Our orthopaedic workshop fits people who have lost the middle and end parts of an index finger but still bend the knuckle at its root. They want to pinch, steady and hold light things again at work and at home. They need a mechanical finger prosthesis moved by that knuckle alone, with nothing to charge. Each is made to one wearer's measures.

It is worn all day through sweat, dust and hand washing. The palm must stay bare for feeling and gripping. The wearer puts it on, adjusts it and takes it off with the other hand. It should look like a finger, and workshop staff must be able to renew worn parts with hand tools. Skin-contact materials are to be assessed under ISO 10993-1.

The reference size fits the rigid stump of our display hand. Measured forward from the knuckle's axis, the stump is an oval 20.85 mm wide by 18.35 high at 14.5 mm, and 19.65 by 17.3 at 30.5 mm. It ends at 35.5 mm.

We have plastic and metal printing, machining, sheet work, moulding, sewing and finishing in house or nearby, and the usual hardware suppliers.

| Need | Target or limit |
|---|---|
| Volume | about 50 a year |
| Tip ahead of knuckle axis, finger straight | 100 to 125 mm |
| Width, from 10 mm ahead of the axis to the tip | 27 mm at most |
| Mass as worn | 35 g at most |
| Load held on the finger pad | 0.25 kg |
| Knock on the pad of the straight finger, backward or sideways | 25 N without damage |
| Curl of the tip relative to the stump | at least 145°, within 80° of knuckle bend |

---

**What one knuckle can pull**

The only drive is 80° of knuckle bend, so I start with what that can give. The palm must stay bare, which leaves the back of the hand. A line anchored at the wrist and passing over the knuckle has a longer way to go as the knuckle bends, so it is drawn out of the finger. If it runs about 11 mm above the knuckle's axis, 80° (1.40 rad) draws about 15 mm.

The alternative is a rigid link from a plate on the hand to the finger. It needs a stiff anchor on soft skin. It also ties the joints in a fixed ratio, so the tip stops when the middle segment meets something. A line lets the tip go on curling. I take the line.

One artificial joint can't turn through 145° and still close like a finger, so I use two, 29 mm apart: 90° at the first and 75° at the second, 165° in all. The first pivot sits 52 mm ahead of the knuckle and the tip is 31.5 mm beyond the second. With the finger drooping 5°, the tip reaches 52 + 60.5 × cos 5° = 112 mm.

The line wraps a drum on the palm side of each pivot. Measured to the line's middle, the lever arms are 4.5 and 3.2 mm. Closing takes about 7.4 mm at the first joint, where the line lifts off its drum near closure, and 3.2 × 1.31 = 4.2 mm at the second. That is 11.6 of the 15.1 mm I estimate once the anchor has settled on the knuckle. The remaining 3.5 mm builds the grip. Drums 1 mm larger in radius would lower the pull but use another 1.57 + 1.31 = 2.9 mm, and leave almost nothing for stretch and skin.

The load of 0.25 kg is 2.45 N at 55 mm from the first pivot, or 135 N mm. With about 10 N mm for the return elastic, the two runs of line together need 145 / 4.5 = 32 N. Through the socket's ducts and round its drum they turn about 140° (2.44 rad). At a friction coefficient of 0.12 that multiplies the pull by 1.34, to some 43 N at the knuckle. A wearer can pull harder than the load needs, so I size the anchor for 85 N.

With so little travel to spare, nylon monofilament loses: I estimate that it would stretch 2 to 3 mm in a grip. Fused UHMWPE line of 0.6 mm, rated at 400 N, gives about 0.3 mm. One length is doubled round a bridge in the fingertip, so only its two rear ends need knots.

**Straightening both joints**

A torsion spring at each pivot would take width from the bearings. Instead one latex-free elastic ring lies in the open top of the middle segment, hooked over a fin on the socket and a fin on the fingertip. As fitted it pulls about 2.3 N on a 4.2 mm arm, or 10 N mm, against some 3 N mm of finger weight. A cam beside each fin makes the ring's arms grow alike, so the joints curl together. The ring is changed from above without tools.

**Bearings that survive a sideways knock**

The joints are tongues between two cheeks, on bought stainless binding posts with 4 mm barrels. The barrel is 13 mm long and the joint 12.8 wide, so the screw seats on the barrel and can't pinch the joint. Over the heads this is 15.8 mm.

A 25 N side knock puts 25 × 55 = 1,375 N mm on the first bore. With cheeks 3.3 mm thick throughout, the hub could be only 5.8 mm long. Less its lead-ins, the bore would see 1,375 / (4.05 × 5.2² / 6) = 75 MPa, where sintered nylon bears about 48. So I thin the cheeks to 2 mm round the pivots, from inside. The hub grows to 8.4 mm and the pressure falls to 1,375 / (4.05 × 7.8² / 6) = 33 MPa.

Backward, the socket's fin lands on the floor between the cheeks. At about 9.4 mm from the pivot that is 146 N on 3.9 × 3.4 mm, or 11 MPa. The fingertip stops against the cheeks' front corners with 650 / 6.05 = 107 N on about 4.8 mm², some 22 MPa.

**Holding on to stump and hand**

The socket's bore follows the stump's oval, so it can't roll, and its taper of about 2° is drawn to wedge before the stump's end bottoms. The line pulls it further on. It is 0.05 mm under the hard stump; for a wearer I print it 4 % under the measured girth. On the hard stump, the 1.5 mm of room at the end covers a bore up to 0.05 + 1.5 × 0.075 = 0.16 mm too wide. Sintering can stray further, so that bore has to be gauged and the print's scale corrected. The wall at the rim's flanks is 1.6 mm, which keeps the finger 24 mm wide.

On the hand, a single cord anchor would sit on top of the knuckle and slide off. A forked yoke straddles it, its mouths 19 mm apart and 7.5 mm ahead of the axis. The line runs inside each arm and its knot is sunk in the rear end, away from the skin.

From mouth to kink the arms are 6 mm thick. If an arm bears as far as 14 mm behind its mouth, a full 85 N pull would bend one of 5 mm with 42.5 × 14 / 12.1 = 49 MPa, just past the 48 or so that the nylon bears. At 6 mm it is 42.5 × 14 / 20.6 = 29 MPa, for under 1 g more. The added thickness lies almost all on top, so the line keeps its height over the skin. Behind the kink the bending is less than half and the webbing needs its room, so there the arms stay 5 mm.

Polyester webbing, 20 by 1 mm, runs from the yoke to a buckle, turns there and circles the wrist. A fixed length would need re-knotting whenever the line beds in. In this buckle the slack webbing slides round a diagonal bar and moves the yoke 10 mm either way; under pull, it is drawn onto teeth. The tail then tightens the wrist loop and closes with hook and loop. One free hand should manage both.

**Making fifty different ones**

No mould pays at 50 a year with every socket different. Filament printing leaves rough, sagging roofs in curved ducts 1.8 mm wide, and the line would rub on them. Sintered PA12 needs no supports, is tough and light, and stands washing. In return every duct must be open at both ends so that powder can be blown out. Socket and fingertip lie on their sides in the powder, so the layers run along their tongues; yoke and buckle lie flat. Pivot bores are printed slightly small and reamed, 4.0 mm in the cheeks and 4.05 in the tongues. The yoke's ducts are drilled clear as far as their bends.

Assembly starts with the fingertip, then the socket, each on its post. The ring follows, then the line over the tip's bridge, under both drums and out through the socket. The webbing is sewn round the yoke with two rows and threaded through the buckle before its tapes are sewn on. The knots come last. Two 2.5 mm hexagon keys, one for each head, open a joint.

**Against the brief**

- Volume: met; nothing needs tooling for one size.
- Reach: met, 112 mm.
- Width: met, 24 mm at the socket.
- Mass: not shown yet. I estimate about 29 g without the cushion, which leaves 6 g for it; the first finger is to be weighed with its cushion on.
- Curl: 165° is built in. That 80° of knuckle closes it rests on the estimated 15.1 mm of draw, so it is to be tested.
- 0.25 kg on the pad: to be tested. The line has ample strength, but at full closure only 3.5 mm is left for stretch, buckle, cushion and skin. A wearer with soft skin may get the full grip only on things that stop the finger earlier. The yoke must then carry the line higher; each millimetre at its mouths draws about 0.8 mm more.
- 25 N knocks: bores and stops hold by calculation. The root of the socket's tongue may see about 28 MPa, so this is to be tested.
- Bare palm: met; everything behind the socket runs over the back of the hand and round the wrist.
- One-handed use: to be tested with wearers.
- Worn parts: met; ring, line and posts come out with hand tools, and a worn strap is cut off and a new one sewn on.
- All-day wear: missed. On bare arms a firm grip can make the knuckle sore over a working day, and the cushion against this is still to be worked out.
- Sweat, dust and washing: to be tested on the whole finger; the elastic ring is a wearing part.
- Looks: two joints, a finger's proportions and a nail recess; the wearer has to judge them.
- Skin contact: to be assessed, dye and cushion included. A latex ring would rule out wearers with a latex allergy, so the ring is a latex-free elastic of the same size and pull. It tires sooner and needs changing more often.

Two weak spots remain. The yoke presses on the knuckle with about 45 N at the rated load, on bare round rods, which limits how long a firm grip is comfortable. Over a working day that can make the skin sore, so the arms need a soft, washable cushion; its thickness, and how it stays on the arms, are to be found with wearers, as its give comes off the 3.5 mm left for the grip. And a straight tip under load tends to roll on until it is bent 50 to 70°, where pad and line balance, unless friction on the pad holds it. This stays open: if wearers can't pinch with it, the ratio between the two drums must change, within the same travel.

The model that follows doesn't have the cushion. Please let no wearer have a finger without it.

design.py (build123d, millimetres) builds the pieces and their assembly, and ends with product, the parts list, where each made piece names the folder of its shop programs. Its other words: bodies: what moves as one, the first standing still; joins: how the copies of a body hold; joints: a tree, each at 0 in the pose drawn; holds_by: the pair that keeps a setting, or hand, or load; lifted: off the floor for this move; stops: copies that meet at the end of a range; couples: gears, screws, belts and cables; springs: their two ends; cables: drawn only; order: each copy with the way it comes from, and how far; show: about six seconds of the product at work; hosted: borne by the machine named in part_of; part_of: the larger machine; in_place: wound, tied or threaded where it sits; yearly: how many are made in a year; spec: the ratings, loads, sizes and flows of such a product; tools: tool points with their payload.

FILE: design.py
"""Body-powered index finger prosthesis, worn on a left display hand.

x runs along the finger toward the wrist; the thumb is at +y. A low-stretch tendon, anchored at the wrist by
strap and yoke, is drawn out of the socket as the knuckle bends and curls both joints. An elastic ring
straightens them. The strap, slid in its buckle, sets the tendon's length.
"""

from collections import Counter
from math import acos, atan2, copysign, cos, degrees, hypot, radians, sin, sqrt, tan

from build123d import *


# ---- Axes
A1_HEIGHT = 48  # first pivot above the table
LINK = 29  # first pivot to second
DROOP = 5  # the straight finger points this far below the socket's axis
KNUCKLE_X = 52  # the wearer's knuckle, behind the first pivot
A0_RANGE, A1_RANGE, A2_RANGE = 80, 90, 75  # once the yoke has settled the knuckle draws 15.1 mm of tendon; the joints take 7.4 and 4.2, and 3.5 builds the grip
SHOW = [(11, 1), (2, 0.6), (20, 1.4), (A0_RANGE, 1), (20, 1), (0, 1.2)]

# ---- Hinges, the same at both pivots
BARREL_L = 13  # a stock length
POST_PLAY = 0.1  # under each head, so that the screw seats on the barrel
WIDTH = BARREL_L - 2 * POST_PLAY
CHEEK = 3.3
CHANNEL = WIDTH - 2 * CHEEK
EAR_R, EAR_GAP = 5.2, 0.4
SCOOP_R = EAR_R + EAR_GAP
EAR_T, SIDE_GAP = 2, 0.2  # the ears are thinned from inside, so that a long hub takes the thumb's side load
HUB_W = WIDTH - 2 * (EAR_T + SIDE_GAP)
FIN_W = 3.4
BACK, BELLY = 6.5, 9.8  # above and below the pivots
BEVEL = 28  # palm-side bevels: the closing stops
EDGE_R = 0.5
LEAD_IN = 0.3
POST_D = 4
TONGUE_BORE = 4.05  # the pad has 0.9 of side play either way
REAM_STOCK = 0.01  # pivot bores and the yoke's ducts and throats sinter small, so they are drawn just under size and then cut to it

# ---- Binding posts, M3
HEAD_D, HEAD_H, HEAD_EDGE = 8.5, 1.4, 0.6
HEX_AF, HEX_DEPTH, HEX_MOUTH_D = 2.5, 1.2, 3.2
SCREW_D, SCREW_PITCH, SCREW_L, THREAD_DEPTH = 3, 0.5, 6, 8

# ---- Tendon
LINE_D = 0.6  # a translucent low-stretch fishing line; it gives 0.3 mm at the payload
FULL_PULL, PULL_WAYS = 85, ([-1, 0, -0.15], [-0.12, 0, -1])  # newtons at the yoke, where the payload takes 36 to 43; and the pull's way with the knuckle straight and bent
LANE_W, LANE_Y = (CHANNEL - FIN_W) / 2, (CHANNEL + FIN_W) / 4  # the two runs pass either side of the fins
# The line wraps a drum at each pivot. Its lever arm is 3.2 at the second; at the first it is 4.5, and grows to 5.5 as the line lifts off near closure.
# They balance a load on the pad with the tip at 50 to 70 degrees, short of its stop
SOCKET_DRUM_R, TIP_DRUM_R = 4.2, 2.9
DUCT_D = 1.8  # in the socket's nose and the yoke's arms
KNOT_D, THROAT_D = 2.4, 1.2  # a stopper knot, and the drilled hole that it can't pass

# ---- Return ring: 30 mm round inside when free, 45 as fitted (2.3 N) and 77 with the finger closed (5.5 N)
RING_CORD, RING_PLAY = 1.3, 0.1
SOCKET_SEAT, TIP_SEAT = (-5.4, 4), (2.5, 3.3)  # x and z of its two notches, from each pivot
SEAT_W, SEAT_R, HOOK_R = 1.5, 0.7, 1
# Its strands ride on a cam beside each fin. Their lever arms grow alike, 4.2 to 8.1 and 3.2 to 4.7, so the joints curl together
SOCKET_CAM_X, SOCKET_CAM_R, TIP_CAM_X = -4.2, 3.3, 1.2
RING_RUN, RING_RISE = LINK + SOCKET_SEAT[0] - TIP_SEAT[0], SOCKET_SEAT[1] - TIP_SEAT[1]
RING_SPAN = hypot(RING_RUN, RING_RISE)

# ---- Middle segment, about the first pivot
FLOOR_TOP, FLOOR_LIP_R = -5.6, 2  # the line runs clear of the floor at every angle, and both its ends are fully round
HEEL_X = 7.2  # under each ear the full cheek ends this far short of the pivot

# ---- Fingertip, about the second pivot
TIP_W = 11.6
TIP_SLOPE = 13
TIP_L = 31.5
PAD = [(-29.8, -6), (-26, -10), (-20.5, -11.1), (-14, -10.2), (-5, -8)]
PAD_R = 2
NAIL_X, NAIL_D, NAIL_DEPTH, NAIL_SLOPE, NAIL_EDGE = -21, 12.4, 0.8, 16, 0.8
TIP_HUB_R = 4
TIP_NECK = [(0, -3.5), (0, 5.8), (-6.4, 4.4), (-6.4, 0)]
TIP_FIN = [(0, 0), (2.5, 4.6), (6.8, 7), (7.6, 1), (2.5, -3)]
BRIDGE_L, BRIDGE_ROOM = 2.5, 2  # the line is doubled over a round bridge just ahead of the drum

# ---- Socket, about the first pivot
# Sections: x, crown, upper corner (y, z), half width, lower corner (y, z), keel
NOSE = (-1.5, 6.5, (5.8, 6.1), 6.1, (4.9, -6.5), -7.4)
SHOULDER = (12.5, 11.5, (11.2, 8.5), 11.8, (8.8, -7.4), -10.6)
RIM = (37.5, 14, (10.2, 11.2), 12, (9.2, -5.7), -10)
RIM_X, RIM_R, LIP_R = RIM[0], RIM[3], 0.7
SEAM = 0.3  # between nose and cheeks, so that the broad fin is the stop that meets first
CUP_Z = 2  # the cup's axis above the pivot
# The bore is oval, as a stump is, so the cup can't roll; its taper of 2 degrees wedges before the stump's end can bottom
BORE_R, BORE_END_R, OVAL, DOME_X, CUP_END_X = 10.4, 9.8, 0.88, 21.5, 15  # half widths, and height to width
GRIP, END_ROOM = 0.05, 1.5  # under the hard display stump; a wearer's bore is printed 4 % under the stump's girth
SOCKET_HUB_R = 5
NECK_R, NECK_TOP_R, NECK_SIDE_R = 5, 1.2, 0.5  # the tongue's solid root blends into the closing stop below, the nose above and the scoops at its sides
SOCKET_FIN = [(6, 4), (0, 6.3), (-10.4, 6.3), (-11.4, 4.6), (-11.4, FLOOR_TOP), (-7.5, FLOOR_TOP), (0, -4)]
# The line's way: each corner and its radius. In a full grip it lies in a shallow track along the crease, which holds it off the knuckle
TRACK_END, TRACK = (40, 10.3, 10.7), [((36, 10.6, 11.5), 7), ((23, 10.5, 10.5), 20)]
LINE_HOLE = ((13.4, 9.9, 7.9), 7)
DUCT_TURN, DUCT_END = ((4.9, 1.6, 1.7), 4), (5.1, 2.6, -5)  # it curves down behind the drum until it points along the closed finger
DUCT_EXIT = 70  # in the straight finger the line meets the drum this many degrees behind its underside

# ---- Yoke, about the middle between its mouths
YOKE_D, CROSS_D, STRAP_BAR_D = 5, 4.8, 4.5
ARM_D, ARM_RISE = 6, 0.4  # the arms from mouth to kink; they are thickened upward, so that the line keeps its height over the skin
YOKE_MOUTH, YOKE_KINK, YOKE_REAR = (0, 9.5), (32.5, 16), (48, 13.1)
CROSS_X = 39
BELL_R, BELL_ANGLE = 1.35, 85  # the mouth's flare, which the line lies on as the knuckle bends
BELL_L = BELL_R * sin(radians(BELL_ANGLE))
ARM_BEND_R = 10  # the line runs the length of each arm, so nothing opens toward the skin
POCKET_D, THROAT_L, FUNNEL_L = 2.6, 3, 1  # its knot is sunk in the arm's rear end, which faces the wrist
KNOT_AT = (sqrt(POCKET_D**2 - THROAT_D**2) - sqrt(KNOT_D**2 - THROAT_D**2)) / 2

# ---- Buckle, about its middle
FRAME_D, BAR_D = 4, 2.5
FRAME_L, FRAME_W = 25, 36  # between the bars' middles
INNER_BAR_Y = -8
LOCK_BAR_D, LOCK_BAR_Y, LOCK_BAR_Z = 3.6, -12.7, -0.5
# The strap turns toward the wrist round a flat diagonal bar. Slackened, it slides there, which sets the tendon's length; pulled, it is drawn onto the bar's teeth
TURN_AT = Location((1.1, 6.1, -2.7), (-0.5, -7, 47.5))  # the middle of the fold; x runs along the bar
TURN_W, TURN_T, TURN_BACK = 8.5, 2.4, 0.7  # its edge lies this far back from the fold
TEETH, TOOTH_PITCH, TOOTH_D, TOOTH_TIP_D, TOOTH_BITE = 10, 2.3, 2.2, 0.4, 0.4  # the last tooth leaves the slack strap room to pass at the rear bar
FOOT = [(-1.5, -4), (1.5, -4), (2, -1), (5, 1.5), (5, 3), (-1.5, 3)]  # joins its low end to the frame, from where the inner bar meets the front one
SOLE, SOLE_R = [(0, 0), (0, -2.3), (4.5, -5.7)], 2  # the foot's bevelled underside, from the front and from the side alike
SLOT_H = 1.5  # the strap slides in this slot, between the front bar and the diagonal one

# ---- Strap
WEB_W, WEB_T, WEB_GAP = 20, 1, 0.05
RIB_PITCH, RIB_L, FURROW_W, FURROW_DEPTH = 1.6, 13, 1, 0.15  # woven ribs between plain selvedges, drawn on the outward face alone
SEWN_END, EYE_TILT, EYE_ANGLE, EYE_BACK_R = 16, 12, 40, 3
SEAM_ROWS, STITCHES, THREAD_D = (10.5, 14.5), 9, 0.4  # rows behind the yoke's bar
STITCH_ENDS = (0.2, 0.8)  # shares of the way from hole to hole, between which the thread lies flat
# Folds: straight run before it, angle, inner radius, skew of the fold line
BACK_OF_HAND = [(28.8, -12, 12, -31.5), (17.8, 180, TURN_T / 2 + WEB_GAP, -37)]  # up under the front bar, and round the diagonal bar
OFF_BUCKLE = [(10.4, -48.5, 5, 3), (7.7, -30.5, 6, 20)]
WRIST_ARCS = [(34, 19), (40, 25), (46, 49), (57, 17), (50.2, 23), (30, 21.5)]  # angle, inner radius
WRIST_LEAD, ARC_RUN, LOCK_RUN = 4.9, 1.2, 12.5
TAPE_T, TAPED_ARCS = 0.7, 3  # hook and loop between tail and wrist run, over the first arcs
TAIL_LIFT = (0, 1.8, -0.25)  # added to the tail's other radii, so that it rises onto the tapes

# ---- Display hand: the stand that the finger is worn on
# Palm sections: x, y, z, half width, above, below, and their turn about x, y and z
PALM = [(177.5, -28, 25.5, 33.5, 30, 19.5, (4.5, 15, 11)), (155, -25.5, 31.5, 34.5, 23, 25, (0, 16, 7.5)), (136, -25.5, 34.5, 31.5, 18.5, 22.5, (-6, 14.5, 4.5)),
        (116, -25, 29.5, 37, 28, 37.5, (2, 9, 4)), (94.5, -28.5, 35, 44, 23, 20, (17.5, 3, 7))]
# Digits from the root out: x, y, z, radius
INDEX = [(64, 1, 48.5, 14.5), (51, 0, 50, 11), (47, 0, 50, 7)]
MIDDLE = [(59, -24, 50, 11.5), (39, -24.5, 52, 10.5), (21.5, -25.5, 51, 11), (1.5, -28, 49, 12),
          (-9.5, -28.5, 39, 10.5), (-18, -27.5, 28, 10.5), (-29, -27, 13.5, 9.5), (-39.5, -28, 1, 7)]
RING = [(60, -42.5, 47, 11.5), (33, -46, 44, 9.5), (22, -50, 40.5, 9.5), (10.5, -52, 37, 10.5),
        (0.5, -52.5, 29, 9), (-11, -51, 21, 9), (-23.5, -49.5, 11.5, 10), (-35.5, -48.5, 3, 7.5)]
LITTLE = [(74, -62, 31, 14), (52, -68, 32, 11), (42, -70.5, 31.5, 9.5), (32.5, -72.5, 29, 9),
          (23, -71, 23, 9), (13.5, -68, 16.5, 9), (4.5, -62.5, 8.5, 8.5), (-4.5, -58.5, 3.5, 6.5)]
THUMB = [(86, 22.5, 24, 17.5), (68.5, 26, 18, 13.5), (51.5, 25.5, 15.5, 11), (35, 25.5, 15.5, 11.5),
         (21, 23, 11.5, 11.5), (10, 19.5, 6.5, 9.5)]
NAILS = [(MIDDLE, 0), (RING, 0), (LITTLE, 10), (THUMB, -60)]  # and how far each is rolled
BED_MIDDLE, BED_L, BED_W, BED_CUT, BED_ARCH_D = 0.9, 2.1, 1.35, 1.15, 1.7  # the nail's bed, in radii of the digit
BED_ARCH = ((-1, 0, 0.1), (3, 0, -0.5))  # the axis of the nail's arch, likewise
PALM_FULLNESS, DIGIT_FLATNESS, WRIST_EDGE = 0.85, 0.93, 1.5
PALM_START, PALM_STEP = 14, 19  # angles of a section's points
BALL_R, BALL_GAP, BALL_ARC = 12.2, 0.1, 98
ROOT_X, ROOT_R = 42, 11.1  # where the stump is round again, behind the cup

# ---- Places
SOCKET_AT = Pos(0, 0, A1_HEIGHT)
MIDDLE_AT = SOCKET_AT * Rot(0, -DROOP, 0)
TIP_AT = MIDDLE_AT * Pos(-LINK, 0, 0)
KNUCKLE_AT = SOCKET_AT * Pos(KNUCKLE_X, 0, CUP_Z)
YOKE_AT = Location((44.5, 0.5, 62.5), (-2, -2, -8))  # as worn: centred on the knuckle, with the mouths ahead of its axis
BUCKLE_AT = Location((148.5, -18.5, 58), (-7, 7.5, -2))
EYE_R = STRAP_BAR_D / 2 + WEB_GAP
STRAP_AT = YOKE_AT * Pos(YOKE_REAR[0], 0, 0) * Rot(0, EYE_TILT, 180) * Pos(-SEWN_END, 0, -EYE_R - WEB_T / 2)
RING_AT = MIDDLE_AT * Pos(SOCKET_SEAT[0], 0, SOCKET_SEAT[1]) * Rot(0, -degrees(atan2(RING_RISE, RING_RUN)), 0) * Pos(-RING_SPAN / 2, 0, 0)
SIDES = (1, -1)


def polar(radius, angle):
    return Vector(radius * cos(radians(angle)), radius * sin(radians(angle)))


def on_side(point, side):
    return Vector(point[0], side * point[1], *point[2:])


def turned(points, angle):
    return [Vector(p).rotate(Axis.Z, angle) for p in points]


def bevel_line(side):
    """Where a cheek's bevel leaves the ear, and where it meets the belly; side 1 at the first pivot, -1 at the second."""
    start = polar(EAR_R, BEVEL - 90)
    corner = start - polar((BELLY + start.Y) / sin(radians(BEVEL)), BEVEL)
    return [Vector(side * p.X, p.Y) for p in (start, corner)]


def rod(start, end, diameter, mode=Mode.ADD):
    """A round bar or bore from one point to another."""
    way = Vector(end) - Vector(start)
    add(Solid.make_cylinder(diameter / 2, way.length, Plane(start, z_dir=way)), mode=mode)


def pivot_bore(diameter, length, x=0):
    """A bore across the finger, with a lead-in at each mouth."""
    r, half = (diameter - REAM_STOCK) / 2, length / 2
    with BuildSketch() as section:
        with Locations((x, 0)):
            Polygon((0, -half), (r + LEAD_IN, -half), (r, LEAD_IN - half), (r, half - LEAD_IN), (r + LEAD_IN, half), (0, half), align=None)
    return Solid.revolve(section.face(), 360, Axis((x, 0, 0), (0, 1, 0)))


def ring_room(piece_at):
    """The ring's notch in a tongue's fin; the hook that it leaves has rounded corners."""
    with BuildPart() as room:
        with BuildSketch(Plane(piece_at.inverse() * RING_AT).offset(-RING_CORD / 2)):
            Rectangle(RING_SPAN - RING_CORD + 2 * SEAT_W, CHANNEL)
            RectangleRounded(RING_SPAN - RING_CORD, FIN_W, HOOK_R, mode=Mode.SUBTRACT)
        extrude(amount=BACK)
        fillet(room.faces().sort_by(Axis.Z)[0].outer_wire().edges().filter_by(Axis.Y), SEAT_R)
    return room.part


def socket_section(x, crown, upper, half_width, lower, keel):
    """Four arcs: back, two flanks and underside."""
    flank = (half_width, (upper[1] + lower[1]) / 2)
    with BuildSketch(Plane.YZ.offset(x)) as section:
        with BuildLine():
            ThreePointArc((-upper[0], upper[1]), (0, crown), upper)
            ThreePointArc(upper, flank, lower)
            ThreePointArc(lower, (0, keel), (-lower[0], lower[1]))
            ThreePointArc((-lower[0], lower[1]), (-flank[0], flank[1]), (-upper[0], upper[1]))
        make_face()
    return section.sketch


def oval_taper(grow, end_x):
    """The shape of the stump and of the socket's bore, from the domed end back to the rim."""
    with BuildPart() as taper:
        with BuildSketch():
            with BuildLine():
                Polyline((DOME_X, BORE_END_R + grow), (RIM_X, BORE_R + grow), (RIM_X, 0), (end_x, 0))
                Spline((end_x, 0), (DOME_X, BORE_END_R + grow), tangents=[(0, 1), (RIM_X - DOME_X, BORE_R - BORE_END_R)], tangent_scalars=(1.2, 1))
            make_face()
        revolve(axis=Axis.X)
        scale(by=(1, 1, OVAL), about=(0, 0, 0))
    return taper.part.moved(Pos(0, 0, CUP_Z))


def on_drum(radius, angle, y):
    """Where the line lies on a drum, so many degrees behind its underside, and the way that it runs there toward the tip."""
    point, way = polar(radius + LINE_D / 2, angle - 90), polar(1, angle + 180)
    return Vector(point.X, y, point.Y), Vector(way.X, 0, way.Y)


def socket_duct(side):
    """The tendon's way: over the rim, along the track, into the hole on the socket's back, and through two wide bends in the nose to the drum."""
    corners, radii = zip(*TRACK, LINE_HOLE, DUCT_TURN)
    with BuildLine() as duct:
        FilletPolyline(*[on_side(p, side) for p in (TRACK_END, *corners, DUCT_END)], radius=radii)
    return duct.wire()


def ear_room(side):
    """The scoop for one ear, and the way that its cheek closes into; its inner edge is round."""
    with BuildPart() as room:
        with BuildSketch(Plane.XZ.offset(side * HUB_W / 2)):
            with Locations(polar(-LINK / 2, DROOP + A1_RANGE + BEVEL)):
                SlotCenterToCenter(LINK, 2 * SCOOP_R, rotation=DROOP + A1_RANGE + BEVEL)
        extrude(amount=side * RIM_R)
        fillet(room.faces().filter_by(Plane.XZ).sort_by_distance((0, 0, 0))[0].edges(), NECK_SIDE_R)
    return room.part


def make_socket():
    bevel_start, bevel_end = bevel_line(1)
    stop_start, stop_end, belly_end = turned([bevel_start, bevel_end, bevel_end - Vector(LINK, 0)], A1_RANGE + DROOP)
    # The neck's radius touches both the hub and the closing stop
    neck_end = stop_start + (stop_end - stop_start).normalized() * sqrt((SOCKET_HUB_R + NECK_R) ** 2 - (EAR_R - NECK_R) ** 2)
    neck_start = (neck_end - stop_start.normalized() * NECK_R).normalized() * SOCKET_HUB_R
    seam = turned([(SEAM, sqrt(SOCKET_HUB_R**2 - SEAM**2)), (SEAM, 2 * BACK), (-LINK, 2 * BACK)], DROOP)
    sections = [socket_section(*row) for row in (NOSE, SHOULDER, RIM)]
    room, notch, ducts = oval_taper(0, CUP_END_X), ring_room(SOCKET_AT), [socket_duct(side) for side in SIDES]
    scoops, bore = [ear_room(side) for side in SIDES], pivot_bore(TONGUE_BORE, HUB_W)
    with BuildPart() as socket:
        # Cup and nose
        loft(sections, ruled=True)
        add(room, mode=Mode.SUBTRACT)
        fillet(socket.faces().filter_by(Plane.YZ).sort_by(Axis.X)[-1].edges(), LIP_R)
        # Room for the middle segment, which leaves the neck; the slanted face below is the closing stop
        with BuildSketch(Plane.XZ) as swing:
            with BuildLine():
                Polyline(*seam, belly_end, stop_end, neck_end)
                TangentArc(neck_end, neck_start, tangent=stop_start - stop_end)
                ThreePointArc(neck_start, (-SOCKET_HUB_R, 0), seam[0])
            make_face()
            fillet(swing.vertices().sort_by_distance(seam[0])[0], NECK_TOP_R)
        extrude(amount=RIM_R + 1, both=True, mode=Mode.SUBTRACT)
        add(scoops, mode=Mode.SUBTRACT)
        with BuildSketch(Plane.XZ):
            Circle(SOCKET_HUB_R)
        extrude(amount=HUB_W / 2, both=True)
        # The tendon's tracks and ducts; each duct opens into a lane under the hub
        for duct in ducts:
            with BuildSketch(Plane(duct @ 0, z_dir=duct % 0)):
                Circle(DUCT_D / 2)
            sweep(path=duct, mode=Mode.SUBTRACT)
        for side in SIDES:
            with BuildSketch(Plane.XZ.offset(side * LANE_Y)):
                Polygon((-BACK, 0), (-BACK, -BACK), (DUCT_END[0], -BACK), (DUCT_END[0], 0), align=None)
            extrude(amount=LANE_W / 2, both=True, mode=Mode.SUBTRACT)
        # The lanes' floor is the tendon's drum; then the ring's cam and hook, whose underside is the straight stop
        with BuildSketch(Plane.XZ):
            Circle(SOCKET_DRUM_R)
        extrude(amount=HUB_W / 2, both=True)
        with BuildSketch(Plane.XZ):
            with Locations(polar(SOCKET_CAM_X, DROOP)):
                Circle(SOCKET_CAM_R)
        extrude(amount=CHANNEL / 2 - EAR_GAP, both=True)
        with BuildSketch(Plane.XZ):
            Polygon(*turned(SOCKET_FIN, DROOP), align=None)
        extrude(amount=FIN_W / 2, both=True)
        add([notch, bore], mode=Mode.SUBTRACT)
    return socket.part


def make_middle_segment():
    front = [p - Vector(LINK, 0) for p in bevel_line(-1)]
    bores = [pivot_bore(POST_D, WIDTH, x) for x in (0, -LINK)]
    keel = bevel_line(1)[1]
    lip_x = keel.X + (BELLY + FLOOR_TOP) / tan(radians(BEVEL))
    with BuildSketch() as floor:
        Polygon((lip_x, FLOOR_TOP), (-LINK - lip_x, FLOOR_TOP), front[1], keel, align=None)
        fillet(floor.vertices().group_by(Axis.Y)[-1], FLOOR_LIP_R)
    with BuildPart() as middle:
        # Cheeks, with an ear round each pivot
        with BuildSketch(Plane.XZ):
            Polygon((0, 0), (0, BACK), (-LINK, BACK), (-LINK, 0), *front, *bevel_line(1)[::-1], align=None)
            with Locations((0, 0), (-LINK, 0)):
                Circle(EAR_R)
        extrude(amount=WIDTH / 2, both=True)
        flanks = middle.faces().filter_by(Plane.XZ).edges()
        fillet([e for e in flanks if e.length > BACK - EAR_R + 0.1], EDGE_R)
        # The channel between them leaves a floor on the palm side
        with BuildSketch(Plane.XZ):
            with Locations((-LINK / 2, 0)):
                Rectangle(2 * LINK, 4 * BELLY)
            add(floor.sketch, mode=Mode.SUBTRACT)
        extrude(amount=CHANNEL / 2, both=True, mode=Mode.SUBTRACT)
        # Room for the hubs, inside the ears; the floor's round lips stay whole
        with BuildSketch(Plane.XZ):
            with Locations((0, 0), (-LINK, 0)):
                Circle(SCOOP_R)
                Polygon((-SCOOP_R, 0), (-HEEL_X, -BELLY), (HEEL_X, -BELLY), (SCOOP_R, 0), align=None)
            add(floor.sketch, mode=Mode.SUBTRACT)
        extrude(amount=HUB_W / 2 + SIDE_GAP, both=True, mode=Mode.SUBTRACT)
        add(bores, mode=Mode.SUBTRACT)
    return middle.part


def make_fingertip():
    back_at = lambda x: BACK + x * tan(radians(TIP_SLOPE))
    bevel_start, bevel_end = turned(bevel_line(-1), -A2_RANGE)
    nail_root = Plane((NAIL_X, 0, back_at(NAIL_X) - NAIL_DEPTH)).rotated((0, -NAIL_SLOPE, 0))
    brow = (-TIP_L, back_at(-TIP_L))
    notch, bore = ring_room(TIP_AT), pivot_bore(TONGUE_BORE, HUB_W)
    with BuildPart() as tip:
        # Flat back and flanks over a rounded pad
        with BuildSketch(Plane.XZ):
            with BuildLine():
                Polyline(PAD[-1], (0, -TIP_DRUM_R), (0, BACK), brow)
                Spline(brow, *PAD)
            make_face()
        extrude(amount=TIP_W / 2, both=True)
        fillet(tip.edges().filter_by(GeomType.BSPLINE), PAD_R)
        back = tip.faces().filter_by(GeomType.PLANE).sort_by(Axis.Z)[-1]
        fillet(back.edges().filter_by(GeomType.LINE).sort_by(SortBy.LENGTH)[-2:], EDGE_R)
        # Nail
        with BuildSketch(nail_root):
            with Locations((-NAIL_D, 0)):
                SlotOverall(2 * NAIL_D, NAIL_D)
        extrude(amount=BACK, mode=Mode.SUBTRACT)
        fillet(tip.faces().filter_by(nail_root).edges().filter_by(GeomType.CIRCLE, reverse=True), NAIL_EDGE)
        # Room for the cheeks; the slanted face is the closing stop
        with BuildSketch(Plane.XZ):
            Polygon((0, 0), bevel_start, bevel_end + (bevel_end - bevel_start), (BACK, -2 * BELLY), (BACK, 0), align=None)
            Circle(SCOOP_R)
        extrude(amount=WIDTH, both=True, mode=Mode.SUBTRACT)
        # Tongue: hub, neck and hook
        with BuildSketch(Plane.XZ):
            Circle(TIP_HUB_R)
            Polygon(*TIP_NECK, align=None)
        extrude(amount=HUB_W / 2, both=True)
        with BuildSketch(Plane.XZ):
            Polygon(*TIP_FIN, align=None)
        extrude(amount=FIN_W / 2, both=True)
        # An open lane each side of the hook; its floor is the tendon's drum below, and the ring's cam behind
        for side in SIDES:
            with BuildSketch(Plane.XZ.offset(side * LANE_Y)):
                Polygon((-BACK, 0), (TIP_SEAT[0], 0), (TIP_SEAT[0], BACK), (BACK, BACK), (BACK, -BACK), (-BACK, -BACK), align=None)
                Circle(TIP_DRUM_R + BRIDGE_L, mode=Mode.INTERSECT)
                with Locations((TIP_CAM_X / 2, 0)):
                    SlotCenterToCenter(TIP_CAM_X, 2 * TIP_DRUM_R, mode=Mode.SUBTRACT)
            extrude(amount=LANE_W / 2, both=True, mode=Mode.SUBTRACT)
        # The lanes meet over the bridge
        with BuildSketch(Plane.YZ.offset(-TIP_DRUM_R)):
            with Locations((0, BRIDGE_ROOM - LANE_W - BELLY / 2)):
                SlotCenterToCenter(BELLY, CHANNEL, rotation=90)
            with Locations((0, -BELLY)):
                SlotCenterToCenter(2 * BELLY, FIN_W, rotation=90, mode=Mode.SUBTRACT)
        extrude(amount=-BRIDGE_L, mode=Mode.SUBTRACT)
        add([notch, bore], mode=Mode.SUBTRACT)
    return tip.part


def yoke_arm(side):
    """An arm's middle line, from its mouth over the kink to the strap bar."""
    return Wire.make_polygon([on_side(p, side) for p in (YOKE_MOUTH, YOKE_KINK, YOKE_REAR)], close=False)


def arm_mouth(side):
    """The plane of an arm's mouth; z points up the arm, and x toward the skin."""
    arm = yoke_arm(side)
    return Plane(arm @ 0, x_dir=(0, 0, -1), z_dir=arm % 0)


def arm_end(side):
    """The plane of an arm's rear corner; z points down the arm toward its kink, and x toward the skin."""
    arm = yoke_arm(side)
    return Plane(arm @ 1, x_dir=(0, 0, -1), z_dir=-(arm % 1))


def arm_duct(side):
    """The line's way through an arm, from the flare behind its mouth to the funnel before its throat."""
    with BuildLine() as duct:
        FilletPolyline(arm_mouth(side).offset(BELL_L).origin, on_side(YOKE_KINK, side), arm_end(side).offset(THROAT_L + FUNNEL_L).origin, radius=ARM_BEND_R)
    return duct.wire()


def line_way(side):
    """What is taken out of an arm: the flared mouth, the duct, the throat, and the knot's pocket with its broken edge."""
    duct, duct_r, throat_r, pocket_r = arm_duct(side), (DUCT_D - REAM_STOCK) / 2, (THROAT_D - REAM_STOCK) / 2, POCKET_D / 2
    with BuildSketch(Plane.XZ) as bell:
        with BuildLine():
            flare = CenterArc((duct_r + BELL_R, BELL_L), BELL_R, 180, BELL_ANGLE)
            Polyline(flare @ 1, (0, 0), (0, BELL_L), flare @ 0)
        make_face()
    with BuildSketch(Plane.XZ) as seat:
        with BuildLine():
            cup = CenterArc((0, 0), pocket_r, 0, degrees(acos(throat_r / pocket_r)))
            Polyline(cup @ 1, (throat_r, THROAT_L), (duct_r, THROAT_L + FUNNEL_L), (0, THROAT_L + FUNNEL_L), (0, -YOKE_D),
                     (YOKE_D / 2, -YOKE_D), (pocket_r, -pocket_r), cup @ 0)
        make_face()
    with BuildPart() as way:
        with BuildSketch(arm_mouth(side).offset(BELL_L)):
            Circle(duct_r)
        sweep(path=duct)
        add([plane * Solid.revolve(profile.sketch.face(), 360, Axis.Z) for plane, profile in ((arm_mouth(side), bell), (arm_end(side), seat))])
    return way.part


def make_yoke():
    ways = [line_way(side) for side in SIDES]
    front_l, rear_l = [(Vector(YOKE_KINK) - Vector(end)).length for end in (YOKE_MOUTH, YOKE_REAR)]
    cross_y = YOKE_KINK[1] + (YOKE_REAR[1] - YOKE_KINK[1]) * (CROSS_X - YOKE_KINK[0]) / (YOKE_REAR[0] - YOKE_KINK[0])
    with BuildPart() as yoke:
        # Two kinked arms, thicker ahead of the kink, which end in round corners
        for side in SIDES:
            with BuildSketch(arm_mouth(side)):
                with Locations((-ARM_RISE, 0)):
                    Circle(ARM_D / 2)
            extrude(amount=front_l)
        fillet(yoke.faces().filter_by(GeomType.PLANE).group_by(Axis.X)[0].edges(), LEAD_IN)
        for side in SIDES:
            with Locations(Plane(on_side((*YOKE_KINK, ARM_RISE), side), x_dir=(0, 0, -1), z_dir=yoke_arm(side) % 0)):
                Sphere(ARM_D / 2, arc_size1=0, align=None)
            with BuildSketch(arm_end(side)):
                Circle(YOKE_D / 2)
            extrude(amount=rear_l)
            with Locations(Plane(on_side(YOKE_REAR, side), x_dir=(0, 0, -1), z_dir=yoke_arm(side) % 1)):
                Sphere(YOKE_D / 2, arc_size1=0, align=None)
        # Cross bar and strap bar
        rod((CROSS_X, -cross_y, 0), (CROSS_X, cross_y, 0), CROSS_D)
        rod(on_side(YOKE_REAR, -1), YOKE_REAR, STRAP_BAR_D)
        add(ways, mode=Mode.SUBTRACT)
    return yoke.part


def front_slot():
    """The strap's way under the buckle's front bar, from the foot on; the lip that it leaves on the diagonal bar is round."""
    front_x, foot_y, sole_z = FOOT[0][0] - FRAME_L / 2, INNER_BAR_Y + FOOT[-1][1], SOLE[-1][1]
    with BuildSketch() as lip:
        Polygon(*[(front_x + u, z) for u, z in SOLE], (0, sole_z), (0, 0), align=None)
        with Locations((-FRAME_L / 2, 0)):
            Circle(FRAME_D / 2 + SLOT_H, mode=Mode.SUBTRACT)
        fillet(lip.vertices().sort_by(Axis.X)[0], EDGE_R)
    with BuildPart() as slot:
        with BuildSketch(Plane.XZ.offset(-foot_y)):
            Polygon((front_x, 0), (front_x, sole_z), (0, sole_z), (0, 0), align=None)
            add(lip.sketch, mode=Mode.SUBTRACT)
        extrude(amount=foot_y - FRAME_W / 2)
    return slot.part


def turn_bar():
    """The buckle's diagonal bar with its teeth and its foot, trimmed to the middles of the bars round it."""
    slot = front_slot()
    with BuildPart() as bar:
        with BuildSketch(Plane(TURN_AT * Plane.YZ.location)):
            with Locations((TURN_BACK + (TURN_W - TURN_T) / 2, 0)):
                SlotOverall(TURN_W, TURN_T)
        extrude(amount=FRAME_W, both=True)
        with Locations(Plane(TURN_AT * Pos(0, TURN_BACK, 0) * Rot(90, 0, 0))):
            with GridLocations(TOOTH_PITCH, 0, TEETH, 1):
                Cone(TOOTH_D / 2, TOOTH_TIP_D / 2, TURN_BACK + TURN_T / 2 + WEB_GAP + TOOTH_BITE, align=(Align.CENTER, Align.CENTER, Align.MIN))
        with BuildSketch():
            with Locations((-FRAME_L / 2, INNER_BAR_Y)):
                Polygon(*FOOT, align=None)
        extrude(amount=-FRAME_D)
        for plane, start, end in ((Plane.XZ, FOOT[0][0] - FRAME_L / 2, FRAME_L / 2), (Plane.YZ, INNER_BAR_Y + FOOT[0][1], FRAME_W / 2)):
            with BuildSketch(plane) as bounds:
                Polygon(*[(start + u, z) for u, z in SOLE], (end, SOLE[-1][1]), (end, 0), align=None)
                fillet(bounds.vertices().filter_by_position(Axis.X, start, 0).sort_by(Axis.Y)[:2], SOLE_R)
            extrude(amount=FRAME_W, both=True, mode=Mode.INTERSECT)
        add(slot, mode=Mode.SUBTRACT)
    return bar.part


def make_buckle():
    half_l, half_w, diagonal = FRAME_L / 2, FRAME_W / 2, turn_bar()
    with BuildPart() as buckle:
        # Mitred frame of round bar
        path = Wire.make_polygon([(0, -half_w), (half_l, -half_w), (half_l, half_w), (-half_l, half_w), (-half_l, -half_w)])
        with BuildSketch(Plane(path @ 0, x_dir=(0, 0, -1), z_dir=path % 0)):
            Circle(FRAME_D / 2)
        sweep(path=path, transition=Transition.RIGHT)
        # Inner bar, and the lock bar that the strap's tail is drawn round
        rod((-half_l, INNER_BAR_Y, 0), (half_l, INNER_BAR_Y, 0), BAR_D)
        rod((-half_l, LOCK_BAR_Y, LOCK_BAR_Z), (half_l, LOCK_BAR_Y, LOCK_BAR_Z), LOCK_BAR_D)
        add(diagonal)
    return buckle.part


def eye_folds(run, radius, back_radius):
    """The two folds that take the webbing round a bar and lay it back on itself, and how far behind the bar the layers meet."""
    wrap, back, angle = radius + WEB_T / 2, back_radius + WEB_T / 2, radians(EYE_ANGLE)
    slope = (wrap * (1 + cos(angle)) - back * (1 - cos(angle)) - WEB_T - WEB_GAP) / sin(angle)
    return [(run, 180 + EYE_ANGLE, radius, 0), (slope, -EYE_ANGLE, back_radius, 0)], (wrap + back) * sin(angle) + slope * cos(angle)


def wrist_folds():
    return [(ARC_RUN if k else WRIST_LEAD, -angle, radius, 0) for k, (angle, radius) in enumerate(WRIST_ARCS)]


def strap_folds():
    """From the sewn end: round the yoke's bar, round the buckle's diagonal bar, round the wrist and the lock bar, and back over itself."""
    sewn_eye, _ = eye_folds(SEWN_END, EYE_R, EYE_BACK_R)
    lock_eye, lock_length = eye_folds(LOCK_RUN, LOCK_BAR_D / 2 + WEB_GAP, FRAME_D / 2 + WEB_GAP)
    lifts = (*TAIL_LIFT, *[2 * TAPE_T] * TAPED_ARCS)
    tail = [(ARC_RUN if k else LOCK_RUN - lock_length, angle, radius + WEB_T + WEB_GAP + lifts[k], 0) for k, (angle, radius) in enumerate(WRIST_ARCS[::-1])]
    return [*sewn_eye, *BACK_OF_HAND, *OFF_BUCKLE, *wrist_folds(), *lock_eye, *tail]


def through_fold(run, angle, radius, skew, thickness=WEB_T, share=1):
    """The move along a band's straight run and a share of the fold after it."""
    middle, part = copysign(radius + thickness / 2, angle), angle * share
    return Pos(run, 0, 0) * Rot(0, 0, -skew) * Pos(0, middle * radians(part) * tan(radians(skew)), middle) * Rot(0, -part, 0) * Pos(0, 0, -middle) * Rot(0, 0, skew)


def band(folds, thickness):
    """Webbing or tape laid through its folds, from the origin along x."""
    def cut_across(place, skew):
        return (place * Rot(0, 0, -skew) * Face.make_rect(WEB_W / cos(radians(skew)), thickness, Plane.YZ)).outer_wire()

    place, last, lengths = Location(), 0, []
    for fold in folds:
        run, angle, _, skew = fold
        steps = 4 + round(abs(angle) / 15)
        lengths.append([cut_across(place, last), cut_across(place * Pos(run, 0, 0), skew)])
        lengths.append([cut_across(place * through_fold(*fold, thickness, k / steps), skew) for k in range(steps + 1)])
        place, last = place * through_fold(*fold, thickness), skew
    lengths.append([cut_across(place, 0), cut_across(place * Pos(ARC_RUN, 0, 0), 0)])
    first, *others = [Solid.make_loft(sections) for sections in lengths]
    with BuildPart() as laid:
        add(first.fuse(*others, glue=True, tol=1e-4))
    return laid.part


def furrow(start, end):
    """The furrow between two of the webbing's ribs, from one y to another."""
    with BuildPart() as cut:
        with BuildSketch(Plane.XZ.offset(-end)):
            with Locations((0, WEB_T / 2)):
                Polygon((0, -FURROW_DEPTH), (FURROW_W, FURROW_DEPTH), (-FURROW_W, FURROW_DEPTH), align=None)
        extrude(amount=end - start)
    return cut.part


def furrows():
    across = [k - RIB_L / 2 for k in range(RIB_L + 1)]
    place, first, last, cuts = Location(), 0, 0, []
    for fold in strap_folds():
        run, angle, radius, skew = fold
        arc, slant = radians(abs(angle)) * (radius + WEB_T / 2) / cos(radians(skew)), tan(radians(skew))
        outward = Rot(0, 180 * (fold not in (*OFF_BUCKLE, *wrist_folds())), 0)
        under_tail = fold in wrist_folds()[1:]
        for s in [first + k * RIB_PITCH for k in range(-RIB_L, round((run + arc) / RIB_PITCH) + RIB_L) if not under_tail]:
            if len(flat := [y for y in across if y * last <= s < run + y * slant]) > 1:
                cuts.append(place * Pos(s, 0, 0) * outward * furrow(flat[0], flat[-1]))
            elif not skew and run <= s < run + arc:
                cuts.append(place * through_fold(*fold, share=(s - run) / arc) * outward * furrow(across[0], across[-1]))
        place, first, last = place * through_fold(*fold), (first - run - arc) % RIB_PITCH, slant
    return cuts


def make_strap():
    webbing, weave = band(strap_folds(), WEB_T), furrows()
    with BuildPart() as strap:
        add(webbing)
        add(weave, mode=Mode.SUBTRACT)
    return strap.part


def tape(layer):
    """Layer 0 is sewn on the wrist run, layer 1 under the tail."""
    return band([(ARC_RUN, -angle, radius + WEB_T + layer * TAPE_T, 0) for angle, radius in WRIST_ARCS[:TAPED_ARCS]], TAPE_T)


def make_loop_tape():
    return tape(0)


def make_hook_tape():
    return tape(1)


def tape_at(layer):
    place = STRAP_AT
    for fold in (*eye_folds(SEWN_END, EYE_R, EYE_BACK_R)[0], *BACK_OF_HAND, *OFF_BUCKLE):
        place *= through_fold(*fold)
    return place * Pos(WRIST_LEAD - ARC_RUN, 0, (WEB_T + TAPE_T) / 2 + layer * TAPE_T)


def post_head():
    """The flat hexagon-socket head of barrel and screw, standing on z = 0."""
    with BuildPart() as head:
        Cylinder(HEAD_D / 2, HEAD_H, align=(Align.CENTER, Align.CENTER, Align.MIN))
        fillet(head.edges().sort_by(Axis.Z)[-1], HEAD_EDGE)
        with BuildSketch(Plane.XY.offset(HEAD_H)):
            RegularPolygon(HEX_AF / 2, 6, major_radius=False)
        extrude(amount=-HEX_DEPTH, mode=Mode.SUBTRACT)
        with Locations((0, 0, HEAD_H)):
            Cone(0, HEX_MOUTH_D / 2, HEX_DEPTH, align=(Align.CENTER, Align.CENTER, Align.MAX), mode=Mode.SUBTRACT)
    return head.part


def make_post_barrel():
    head = post_head()
    with BuildPart() as barrel:
        add(head)
        rod((0, 0, 0), (0, 0, -BARREL_L), POST_D)
        chamfer(barrel.edges().sort_by(Axis.Z)[0], LEAD_IN / 2)
        rod((0, 0, -BARREL_L), (0, 0, THREAD_DEPTH - BARREL_L), SCREW_D, Mode.SUBTRACT)
    return barrel.part


def make_post_screw():
    head = post_head()
    with BuildPart() as screw:
        add(head)
        rod((0, 0, 0), (0, 0, -SCREW_L), SCREW_D)
        chamfer(screw.edges().sort_by(Axis.Z)[0], LEAD_IN)
    return screw.part


def make_return_ring():
    """As stretched between the two hooks."""
    with BuildSketch() as loop:
        RectangleRounded(RING_SPAN, FIN_W + RING_CORD + RING_PLAY, HOOK_R + RING_CORD / 2)
    path = loop.wire()
    with BuildPart() as ring:
        with BuildSketch(Plane(path @ 0, z_dir=path % 0)):
            Circle(RING_CORD / 2)
        sweep(path=path)
    return ring.part


def make_knot():
    with BuildPart() as knot:
        Sphere(KNOT_D / 2)
    return knot.part


def hand_cage():
    """A coarse net of quadrilaterals round the hand: its points, and four indices for each mesh."""
    points, quads = [], []

    def ring(new):
        points.extend(new)
        return list(range(len(points) - len(new), len(points)))

    def tube(rings):
        quads.extend((a[k - 1], a[k], b[k], b[k - 1]) for a, b in zip(rings, rings[1:]) for k in range(len(a)))

    def cap(a):
        quads.extend((a[k], a[k + 1], a[-2 - k], a[-1 - k]) for k in range(len(a) // 2 - 1))

    def palm_section(row, beyond=0):
        x, y, z, half, above, below, turn = row
        full = lambda v: copysign(abs(v) ** PALM_FULLNESS, v)
        ways = [polar(1, side + PALM_START + PALM_STEP * k) for side in (0, 180) for k in range(9)]
        return [(Location((x, y, z), turn) * Pos(beyond, half * full(w.X), (above if w.Y > 0 else below) * full(w.Y))).position for w in ways]

    def digit_section(rows, k, angles):
        ahead = Vector(rows[min(k + 1, len(rows) - 1)][:3]) - Vector(rows[max(k - 1, 0)][:3])
        across = ahead.cross(Vector(0, 0, 1)).normalized()
        up = across.cross(ahead).normalized()
        ways = [polar(rows[k][3] * 3 / (2 + cos(radians(360 / len(angles)))), a) for a in angles]
        return [Vector(rows[k][:3]) + across * w.X + up * (DIGIT_FLATNESS * w.Y) for w in ways]

    def digit(root, rows, first, angles):
        rings = [root, *(ring(digit_section(rows, k, angles)) for k in range(first, len(rows)))]
        tube(rings)
        cap(rings[-1])

    # The palm runs on into the four fingers' first two sections, which lie side by side
    fingers = (INDEX, MIDDLE, RING, LITTLE)
    shares = [(2 * f, 2 * f + 1, 2 * f + 2, 15 - 2 * f, 16 - 2 * f, 17 - 2 * f) for f in range(4)]
    palm = [ring(palm_section(PALM[0], WRIST_EDGE)), *(ring(palm_section(row)) for row in PALM)]
    for k, angles in enumerate(((45, 90, 135, 225, 270, 315), range(30, 360, 60))):
        shared = [[digit_section(rows, k, angles)[share.index(n)] for rows, share in zip(fingers, shares) if n in share] for n in range(18)]
        palm.append(ring([sum(same, Vector()) / len(same) for same in shared]))
    tube(palm)
    cap(palm[0][::-1])
    # The thumb grows out of four meshes on the palm's edge
    thumb_root = [palm[k][n] for k, n in ((4, 0), (5, 0), (6, 0), (6, 17), (6, 16), (5, 16), (4, 16), (4, 17))]
    quads[:] = [quad for quad in quads if palm[5][17] not in quad]
    for rows, share in zip(fingers, shares):
        digit([palm[-1][n] for n in share], rows, 2, range(30, 360, 60))
    digit(thumb_root, THUMB, 0, range(45, 361, 45))
    return points, quads


def smooth_skin(points, quads):
    """The smooth solid inside a net: one bicubic patch for each mesh."""
    meshes_at = Counter(n for quad in quads for n in quad)
    inner, after = {}, {}
    for quad in quads:
        for k in range(4):
            a, b, c, d = quad[k:] + quad[:k]
            inner[a, b] = (points[a] * meshes_at[a] + (points[b] + points[d]) * 2 + points[c]) / (meshes_at[a] + 5)
            after[a, b] = (b, c)
    corner = {n: sum((p for (a, _), p in inner.items() if a == n), Vector()) / count for n, count in meshes_at.items()}
    edge = lambda a, b: (inner[a, b] + inner[after[b, a]]) / 2
    return Solid(Shell([Face.make_bezier_surface([
        [corner[a], edge(a, b), edge(b, a), corner[b]],
        [edge(a, d), inner[a, b], inner[b, c], edge(b, c)],
        [edge(d, a), inner[d, a], inner[c, d], edge(c, b)],
        [corner[d], edge(d, c), edge(c, d), corner[c]]]) for a, b, c, d in quads]))


def nail_bed(rows, roll):
    """What is taken off the back of a digit's last section to leave its nail."""
    root, end, r = Vector(rows[-2][:3]), Vector(rows[-1][:3]), rows[-2][3]
    ahead = (end - root).normalized()
    up = ahead.cross(Vector(0, 0, 1)).cross(ahead).rotate(Axis((0, 0, 0), ahead), -roll)
    plane = Plane(root, x_dir=ahead, z_dir=up)
    with BuildPart() as bed:
        with BuildSketch(plane):
            with Locations((BED_MIDDLE * r, 0)):
                SlotOverall(BED_L * r, BED_W * r)
        extrude(amount=BED_CUT * r)
        rod(*[plane.from_local_coords(Vector(p) * r) for p in BED_ARCH], BED_ARCH_D * r, Mode.SUBTRACT)
    return bed.part


def make_display_hand():
    skin = smooth_skin(*hand_cage())
    nails = [nail_bed(*nail) for nail in NAILS]
    with BuildPart() as swing:
        with BuildSketch(Plane.XZ):
            Polygon((0, 0), polar(KNUCKLE_X / 2, 180), polar(KNUCKLE_X / 2, 180 + A0_RANGE), align=None)
            offset(amount=BALL_R + BALL_GAP)
        extrude(amount=BALL_R + BALL_GAP, both=True)
        fillet(swing.faces().filter_by(Plane.XZ).edges(), BALL_R)
    with BuildPart() as hand:
        add(skin)
        add(nails, mode=Mode.SUBTRACT)
        with Locations(KNUCKLE_AT):
            add(swing.part, mode=Mode.SUBTRACT)
    return hand.part


def make_stump():
    """In the socket's coordinates: the part in the cup, and the knuckle behind it."""
    in_cup, rim_r = oval_taper(GRIP / 2, CUP_END_X + END_ROOM), BORE_R + GRIP / 2
    blend = polar(BALL_R, BALL_ARC)
    with BuildPart() as stump:
        with BuildSketch(Plane.XY.offset(CUP_Z)):
            with BuildLine():
                Polyline((KNUCKLE_X + blend.X, blend.Y), (ROOT_X, ROOT_R), (ROOT_X, 0), (KNUCKLE_X + BALL_R, 0))
                CenterArc((KNUCKLE_X, 0), BALL_R, 0, BALL_ARC)
            make_face()
        revolve(axis=Axis((0, 0, CUP_Z), (1, 0, 0)))
        for x, half_width, half_height in ((ROOT_X, ROOT_R, ROOT_R), (RIM_X, rim_r, rim_r * OVAL)):
            with BuildSketch(Plane.YZ.offset(x)):
                with Locations((0, CUP_Z)):
                    Ellipse(half_width, half_height)
        loft()
        add(in_cup)
    return stump.part


def waypoint(body, place, point, way):
    return [body, xyz(place, point), [round(v, 3) for v in (place * Pos(Vector(way).normalized())).position - place.position]]


def tendon_run(side):
    """One run of the tendon: from its knot, through the yoke's arm and the socket's duct and under both drums, to the fingertip's bridge."""
    arm, y = arm_duct(side).order_edges(), side * LANE_Y
    hole, turn = socket_duct(side).order_edges()[-4::2]
    lip = (SOCKET_AT.inverse() * YOKE_AT * arm_mouth(side).location * Pos(LINE_D, 0, 0)).position
    under_tip, ahead = on_drum(TIP_DRUM_R, 0, y)
    return [
        waypoint("hand", YOKE_AT * arm_end(side).location, (0, 0, KNOT_AT), (0, 0, 1)),
        *[waypoint("hand", YOKE_AT, edge @ t, -(edge % t)) for edge, t in ((arm[1], 1), (arm[1], 0), (arm[0], 0))],
        waypoint("hand", SOCKET_AT, lip, hole @ 0 - lip),
        *[waypoint("socket", SOCKET_AT, bend @ t, bend % t) for bend, t in ((hole, 0), (hole, 1), (turn, 0))],
        waypoint("socket", SOCKET_AT, *on_drum(SOCKET_DRUM_R, DUCT_EXIT, y)),
        waypoint("middle", MIDDLE_AT, *on_drum(SOCKET_DRUM_R, 0, y)),
        waypoint("middle", TIP_AT, under_tip, ahead),
        waypoint("tip", TIP_AT, *on_drum(TIP_DRUM_R, -90, y))]


def tendon():
    back = [[body, point, [-v for v in way]] for body, point, way in tendon_run(-1)[::-1]]
    return [*tendon_run(1), waypoint("tip", TIP_AT, (-TIP_DRUM_R - LINE_D / 2, 0, (FIN_W + LINE_D) / 2), (0, -1, 0)), *back]

def stitches(place, holes, face, back):
    """A running stitch through the holes, now on the face and now on the back of what it sews."""
    holes = [Vector(hole) for hole in holes]
    return [waypoint("hand", place, a + (b - a) * share + Vector(0, 0, (face, back)[k % 2]), b - a)
            for k, (a, b) in enumerate(zip(holes, holes[1:])) for share in STITCH_ENDS]


def seams():
    """The two rows at the yoke's eye."""
    skin, two_layers = (WEB_T + THREAD_D) / 2, WEB_T + WEB_GAP
    across = [(WEB_W - WEB_T) * (k / STITCHES - 0.5) for k in range(STITCHES + 1)]
    return [stitches(STRAP_AT, [(SEWN_END - row, y) for y in across], two_layers + skin, -skin) for row in SEAM_ROWS]


def xyz(place, point=(0, 0, 0)):
    return [round(v, 3) for v in (place * Pos(point)).position]


if __name__ == "__main__":
    barrel, screw, knot = make_post_barrel(), make_post_screw(), make_knot()
    assembly = Compound(children=[
        make_display_hand(),  # Display hand-1
        SOCKET_AT * make_stump(),  # Stump-1
        SOCKET_AT * make_socket(),  # Socket-1
        MIDDLE_AT * make_middle_segment(),  # Middle segment-1
        TIP_AT * make_fingertip(),  # Fingertip-1
        *[pivot * Pos(0, BARREL_L / 2, 0) * Rot(-90, 0, 0) * barrel for pivot in (MIDDLE_AT, TIP_AT)],  # Post barrel
        *[pivot * Pos(0, -BARREL_L / 2, 0) * Rot(90, 0, 0) * screw for pivot in (MIDDLE_AT, TIP_AT)],  # Post screw
        RING_AT * make_return_ring(),  # Return ring-1
        YOKE_AT * make_yoke(),  # Yoke-1
        *[YOKE_AT * arm_end(side).location * Pos(0, 0, KNOT_AT) * knot for side in SIDES],  # Knot
        BUCKLE_AT * make_buckle(),  # Buckle-1
        STRAP_AT * make_strap(),  # Strap-1
        tape_at(0) * make_loop_tape(),  # Loop tape-1
        tape_at(1) * make_hook_tape(),  # Hook tape-1
    ])

RED, PALE, TEAL = "#4a2326 plastic", "#c9c4c0 plastic", "#41737f fabric"
PAD_POINT = xyz(TIP_AT, (PAD[1][0], 0, PAD[1][1]))
product = {
    "name": "Body-powered index finger prosthesis",
    "yearly": 50,
    "pieces": {
        "Socket": {"folder": "socket", "material": "PA12", "finish": RED},
        "Middle segment": {"folder": "middle_segment", "material": "PA12", "finish": RED},
        "Fingertip": {"folder": "fingertip", "material": "PA12", "finish": RED},
        "Yoke": {"folder": "yoke", "material": "PA12", "finish": RED},
        "Buckle": {"folder": "buckle", "material": "PA12", "finish": RED},
        "Strap": {"folder": "strap", "material": "fabric", "finish": TEAL},
        "Post barrel": {"bought": "binding post barrel M3, 4 x 13, flat hexagon-socket head", "material": "stainless steel 304", "finish": "stainless steel", "grams": 1.4,
                        "threads": [{"male": False, "d": SCREW_D, "pitch": SCREW_PITCH, "from": [0, 0, -BARREL_L], "to": [0, 0, THREAD_DEPTH - BARREL_L]}]},
        "Post screw": {"bought": "binding post screw M3 x 6, flat hexagon-socket head, with locking patch", "material": "stainless steel 304", "finish": "stainless steel", "grams": 0.9,
                       "threads": [{"male": True, "d": SCREW_D, "pitch": SCREW_PITCH, "from": [0, 0, 0], "to": [0, 0, -SCREW_L]}]},
        "Return ring": {"bought": "latex-free elastic ring 9.5 mm, extra-oral, 3.9 N at 29 mm span", "finish": "#a89650 rubber", "grams": 0.07},
        "Loop tape": {"bought": "low-profile loop tape 20 mm, sew-on, 75 long", "material": "fabric", "finish": "#2c4c55 fabric", "grams": 0.3},
        "Hook tape": {"bought": "low-profile hook tape 20 mm, sew-on, 75 long", "material": "fabric", "finish": "#2c4c55 fabric", "grams": 0.4},
        "Knot": {"bought": "translucent fused UHMWPE fishing line 0.6 mm, 400 N, end doubled and tied in a stopper knot", "material": "HDPE", "finish": "#d8dadc plastic", "grams": 0.01},
        "Display hand": {"bought": "display hand, left, with index stump", "finish": "#e2e8e5 plastic"},
        "Stump": {"bought": "display hand, left, with index stump", "finish": "#e2e8e5 plastic"},
    },
    "bodies": {
        # The yoke hangs between strap and tendon, and settles 2 to 3 mm onto the knuckle under load
        "hand": ["Display hand-1", "Strap-1", "Loop tape-1", "Hook tape-1", "Buckle-1", "Yoke-1", "Knot-1", "Knot-2"],
        "socket": ["Stump-1", "Socket-1"],
        # The ring hangs between its two hooks, clear of the middle segment
        "middle": ["Middle segment-1", "Post barrel-1", "Post barrel-2", "Post screw-1", "Post screw-2", "Return ring-1"],
        "tip": ["Fingertip-1"],
    },
    "joins": [
        ["Socket-1", "Stump-1", "press"],  # wedged on the stump's oval taper by hand
        ["Strap-1", "Yoke-1", "sew"],  # sewn to itself round the yoke's bar
        ["Strap-1", "Buckle-1", "tie"],  # wound round the toothed bar and the lock bar; slid over the first, it sets the tendon's length by 10 mm either way
        ["Strap-1", "Display hand-1", "tie"],  # the tail then takes up the wrist loop
        ["Loop tape-1", "Strap-1", "sew"],
        ["Hook tape-1", "Strap-1", "sew"],
    ],
    "joints": [
        {"name": "A0", "type": "hinge", "on": "hand", "moves": "socket", "at": xyz(KNUCKLE_AT), "axis": [0, -1, 0], "range": [0, A0_RANGE], "hosted": True, "lifted": True, "holds_by": "hand"},
        {"name": "A1", "type": "hinge", "on": "socket", "moves": "middle", "at": xyz(MIDDLE_AT), "axis": [0, -1, 0], "range": [0, A1_RANGE]},
        {"name": "A2", "type": "hinge", "on": "middle", "moves": "tip", "at": xyz(TIP_AT), "axis": [0, -1, 0], "range": [0, A2_RANGE]},
    ],
    "stops": [{"joint": "A1", "at": end, "between": ["Middle segment-1", "Socket-1"]} for end in (0, A1_RANGE)]
    + [{"joint": "A2", "at": end, "between": ["Fingertip-1", "Middle segment-1"]} for end in (0, A2_RANGE)],
    # One tendon serves both joints: they share its travel freely, and the tip curls on when the middle segment is stopped.
    # The ratios hold in a firm grip, when line, strap and skin give 3.5 mm; with no load the finger is closed at about 60 degrees
    "couples": [{"follows": "A1", "drive": "A0", "ratio": A1_RANGE / A0_RANGE, "cable": True},
                {"follows": "A2", "drive": "A0", "ratio": A2_RANGE / A0_RANGE, "cable": True}],
    # No supply, boards or wiring: the wearer's knuckle is the power. These are the tendon, and the threads of the two seams at the yoke.
    # Between yoke and socket the tendon lies free, as with the knuckle straight; in a full grip it wraps the socket's track
    "cables": [{"d": LINE_D, "finish": "#d8dadc plastic", "through": tendon()},
               *[{"d": THREAD_D, "finish": PALE, "through": seam} for seam in seams()]],
    "tools": [{"on": "Fingertip-1", "at": PAD_POINT, "payload_kg": 0.25}],
    "springs": [{"copy": "Return ring-1", "from": ["socket", xyz(RING_AT, (RING_SPAN / 2, 0, 0))], "to": ["tip", xyz(RING_AT, (-RING_SPAN / 2, 0, 0))]}],
    "order": [
        {"put": ["Display hand-1", "Stump-1"]},
        {"group": "finger", "steps": [
            {"put": ["Middle segment-1"]},
            {"put": ["Fingertip-1"], "from": [-1, 0, 0], "travel": 25},
            {"put": ["Socket-1"], "from": [1, 0, 0.2], "travel": 25},
            {"put": ["Post barrel-1", "Post barrel-2"], "from": [0, 1, 0], "travel": 20},
            {"put": ["Post screw-1", "Post screw-2"], "from": [0, -1, 0], "travel": 15},
            {"put": ["Return ring-1"], "from": [0, 0, 1], "travel": 10}]},
        {"put": ["@finger"], "from": [-1, 0, 0], "travel": 30},
        # Yoke, buckle, strap and tapes are threaded, sewn and knotted on the bench, and slipped over the hand as a slack loop.
        # The wearer slides the strap over the toothed bar until the tendon is just taut, and then draws the tail tight
        {"put": ["Yoke-1"], "from": [0, 0, 1], "travel": 20},
        {"put": ["Buckle-1"], "from": [0, 0, 1], "travel": 20},
        {"put": ["Strap-1"], "in_place": "threaded"},
        {"put": ["Loop tape-1"], "in_place": "wound"},
        {"put": ["Hook tape-1"], "in_place": "wound"},
        {"put": ["Knot-1", "Knot-2"], "in_place": "tied"},
    ],
    "show": [{"move": {"A0": angle}, "seconds": seconds} for angle, seconds in SHOW],
    "spec": {"grams": 29 + 380,  # estimates: the prosthesis, and the display hand
             "work": [{"drive": "A0", "by": "finger", "out": "A1", "travel": A1_RANGE, "newtons": 150}],
             "loads": [{"on": "Fingertip-1", "newtons": 25, "way": way, "at": PAD_POINT} for way in ([0, 0, 1], [0, 1, 0])]
             # The stump's full pull, half at each mouth: along the straight finger, and down over the knuckle in a grip
             + [{"on": "Yoke-1", "newtons": FULL_PULL / 2, "way": way, "at": xyz(YOKE_AT, on_side(YOKE_MOUTH, side))} for way in PULL_WAYS for side in SIDES]},
    "part_of": "wearer's hand",
}
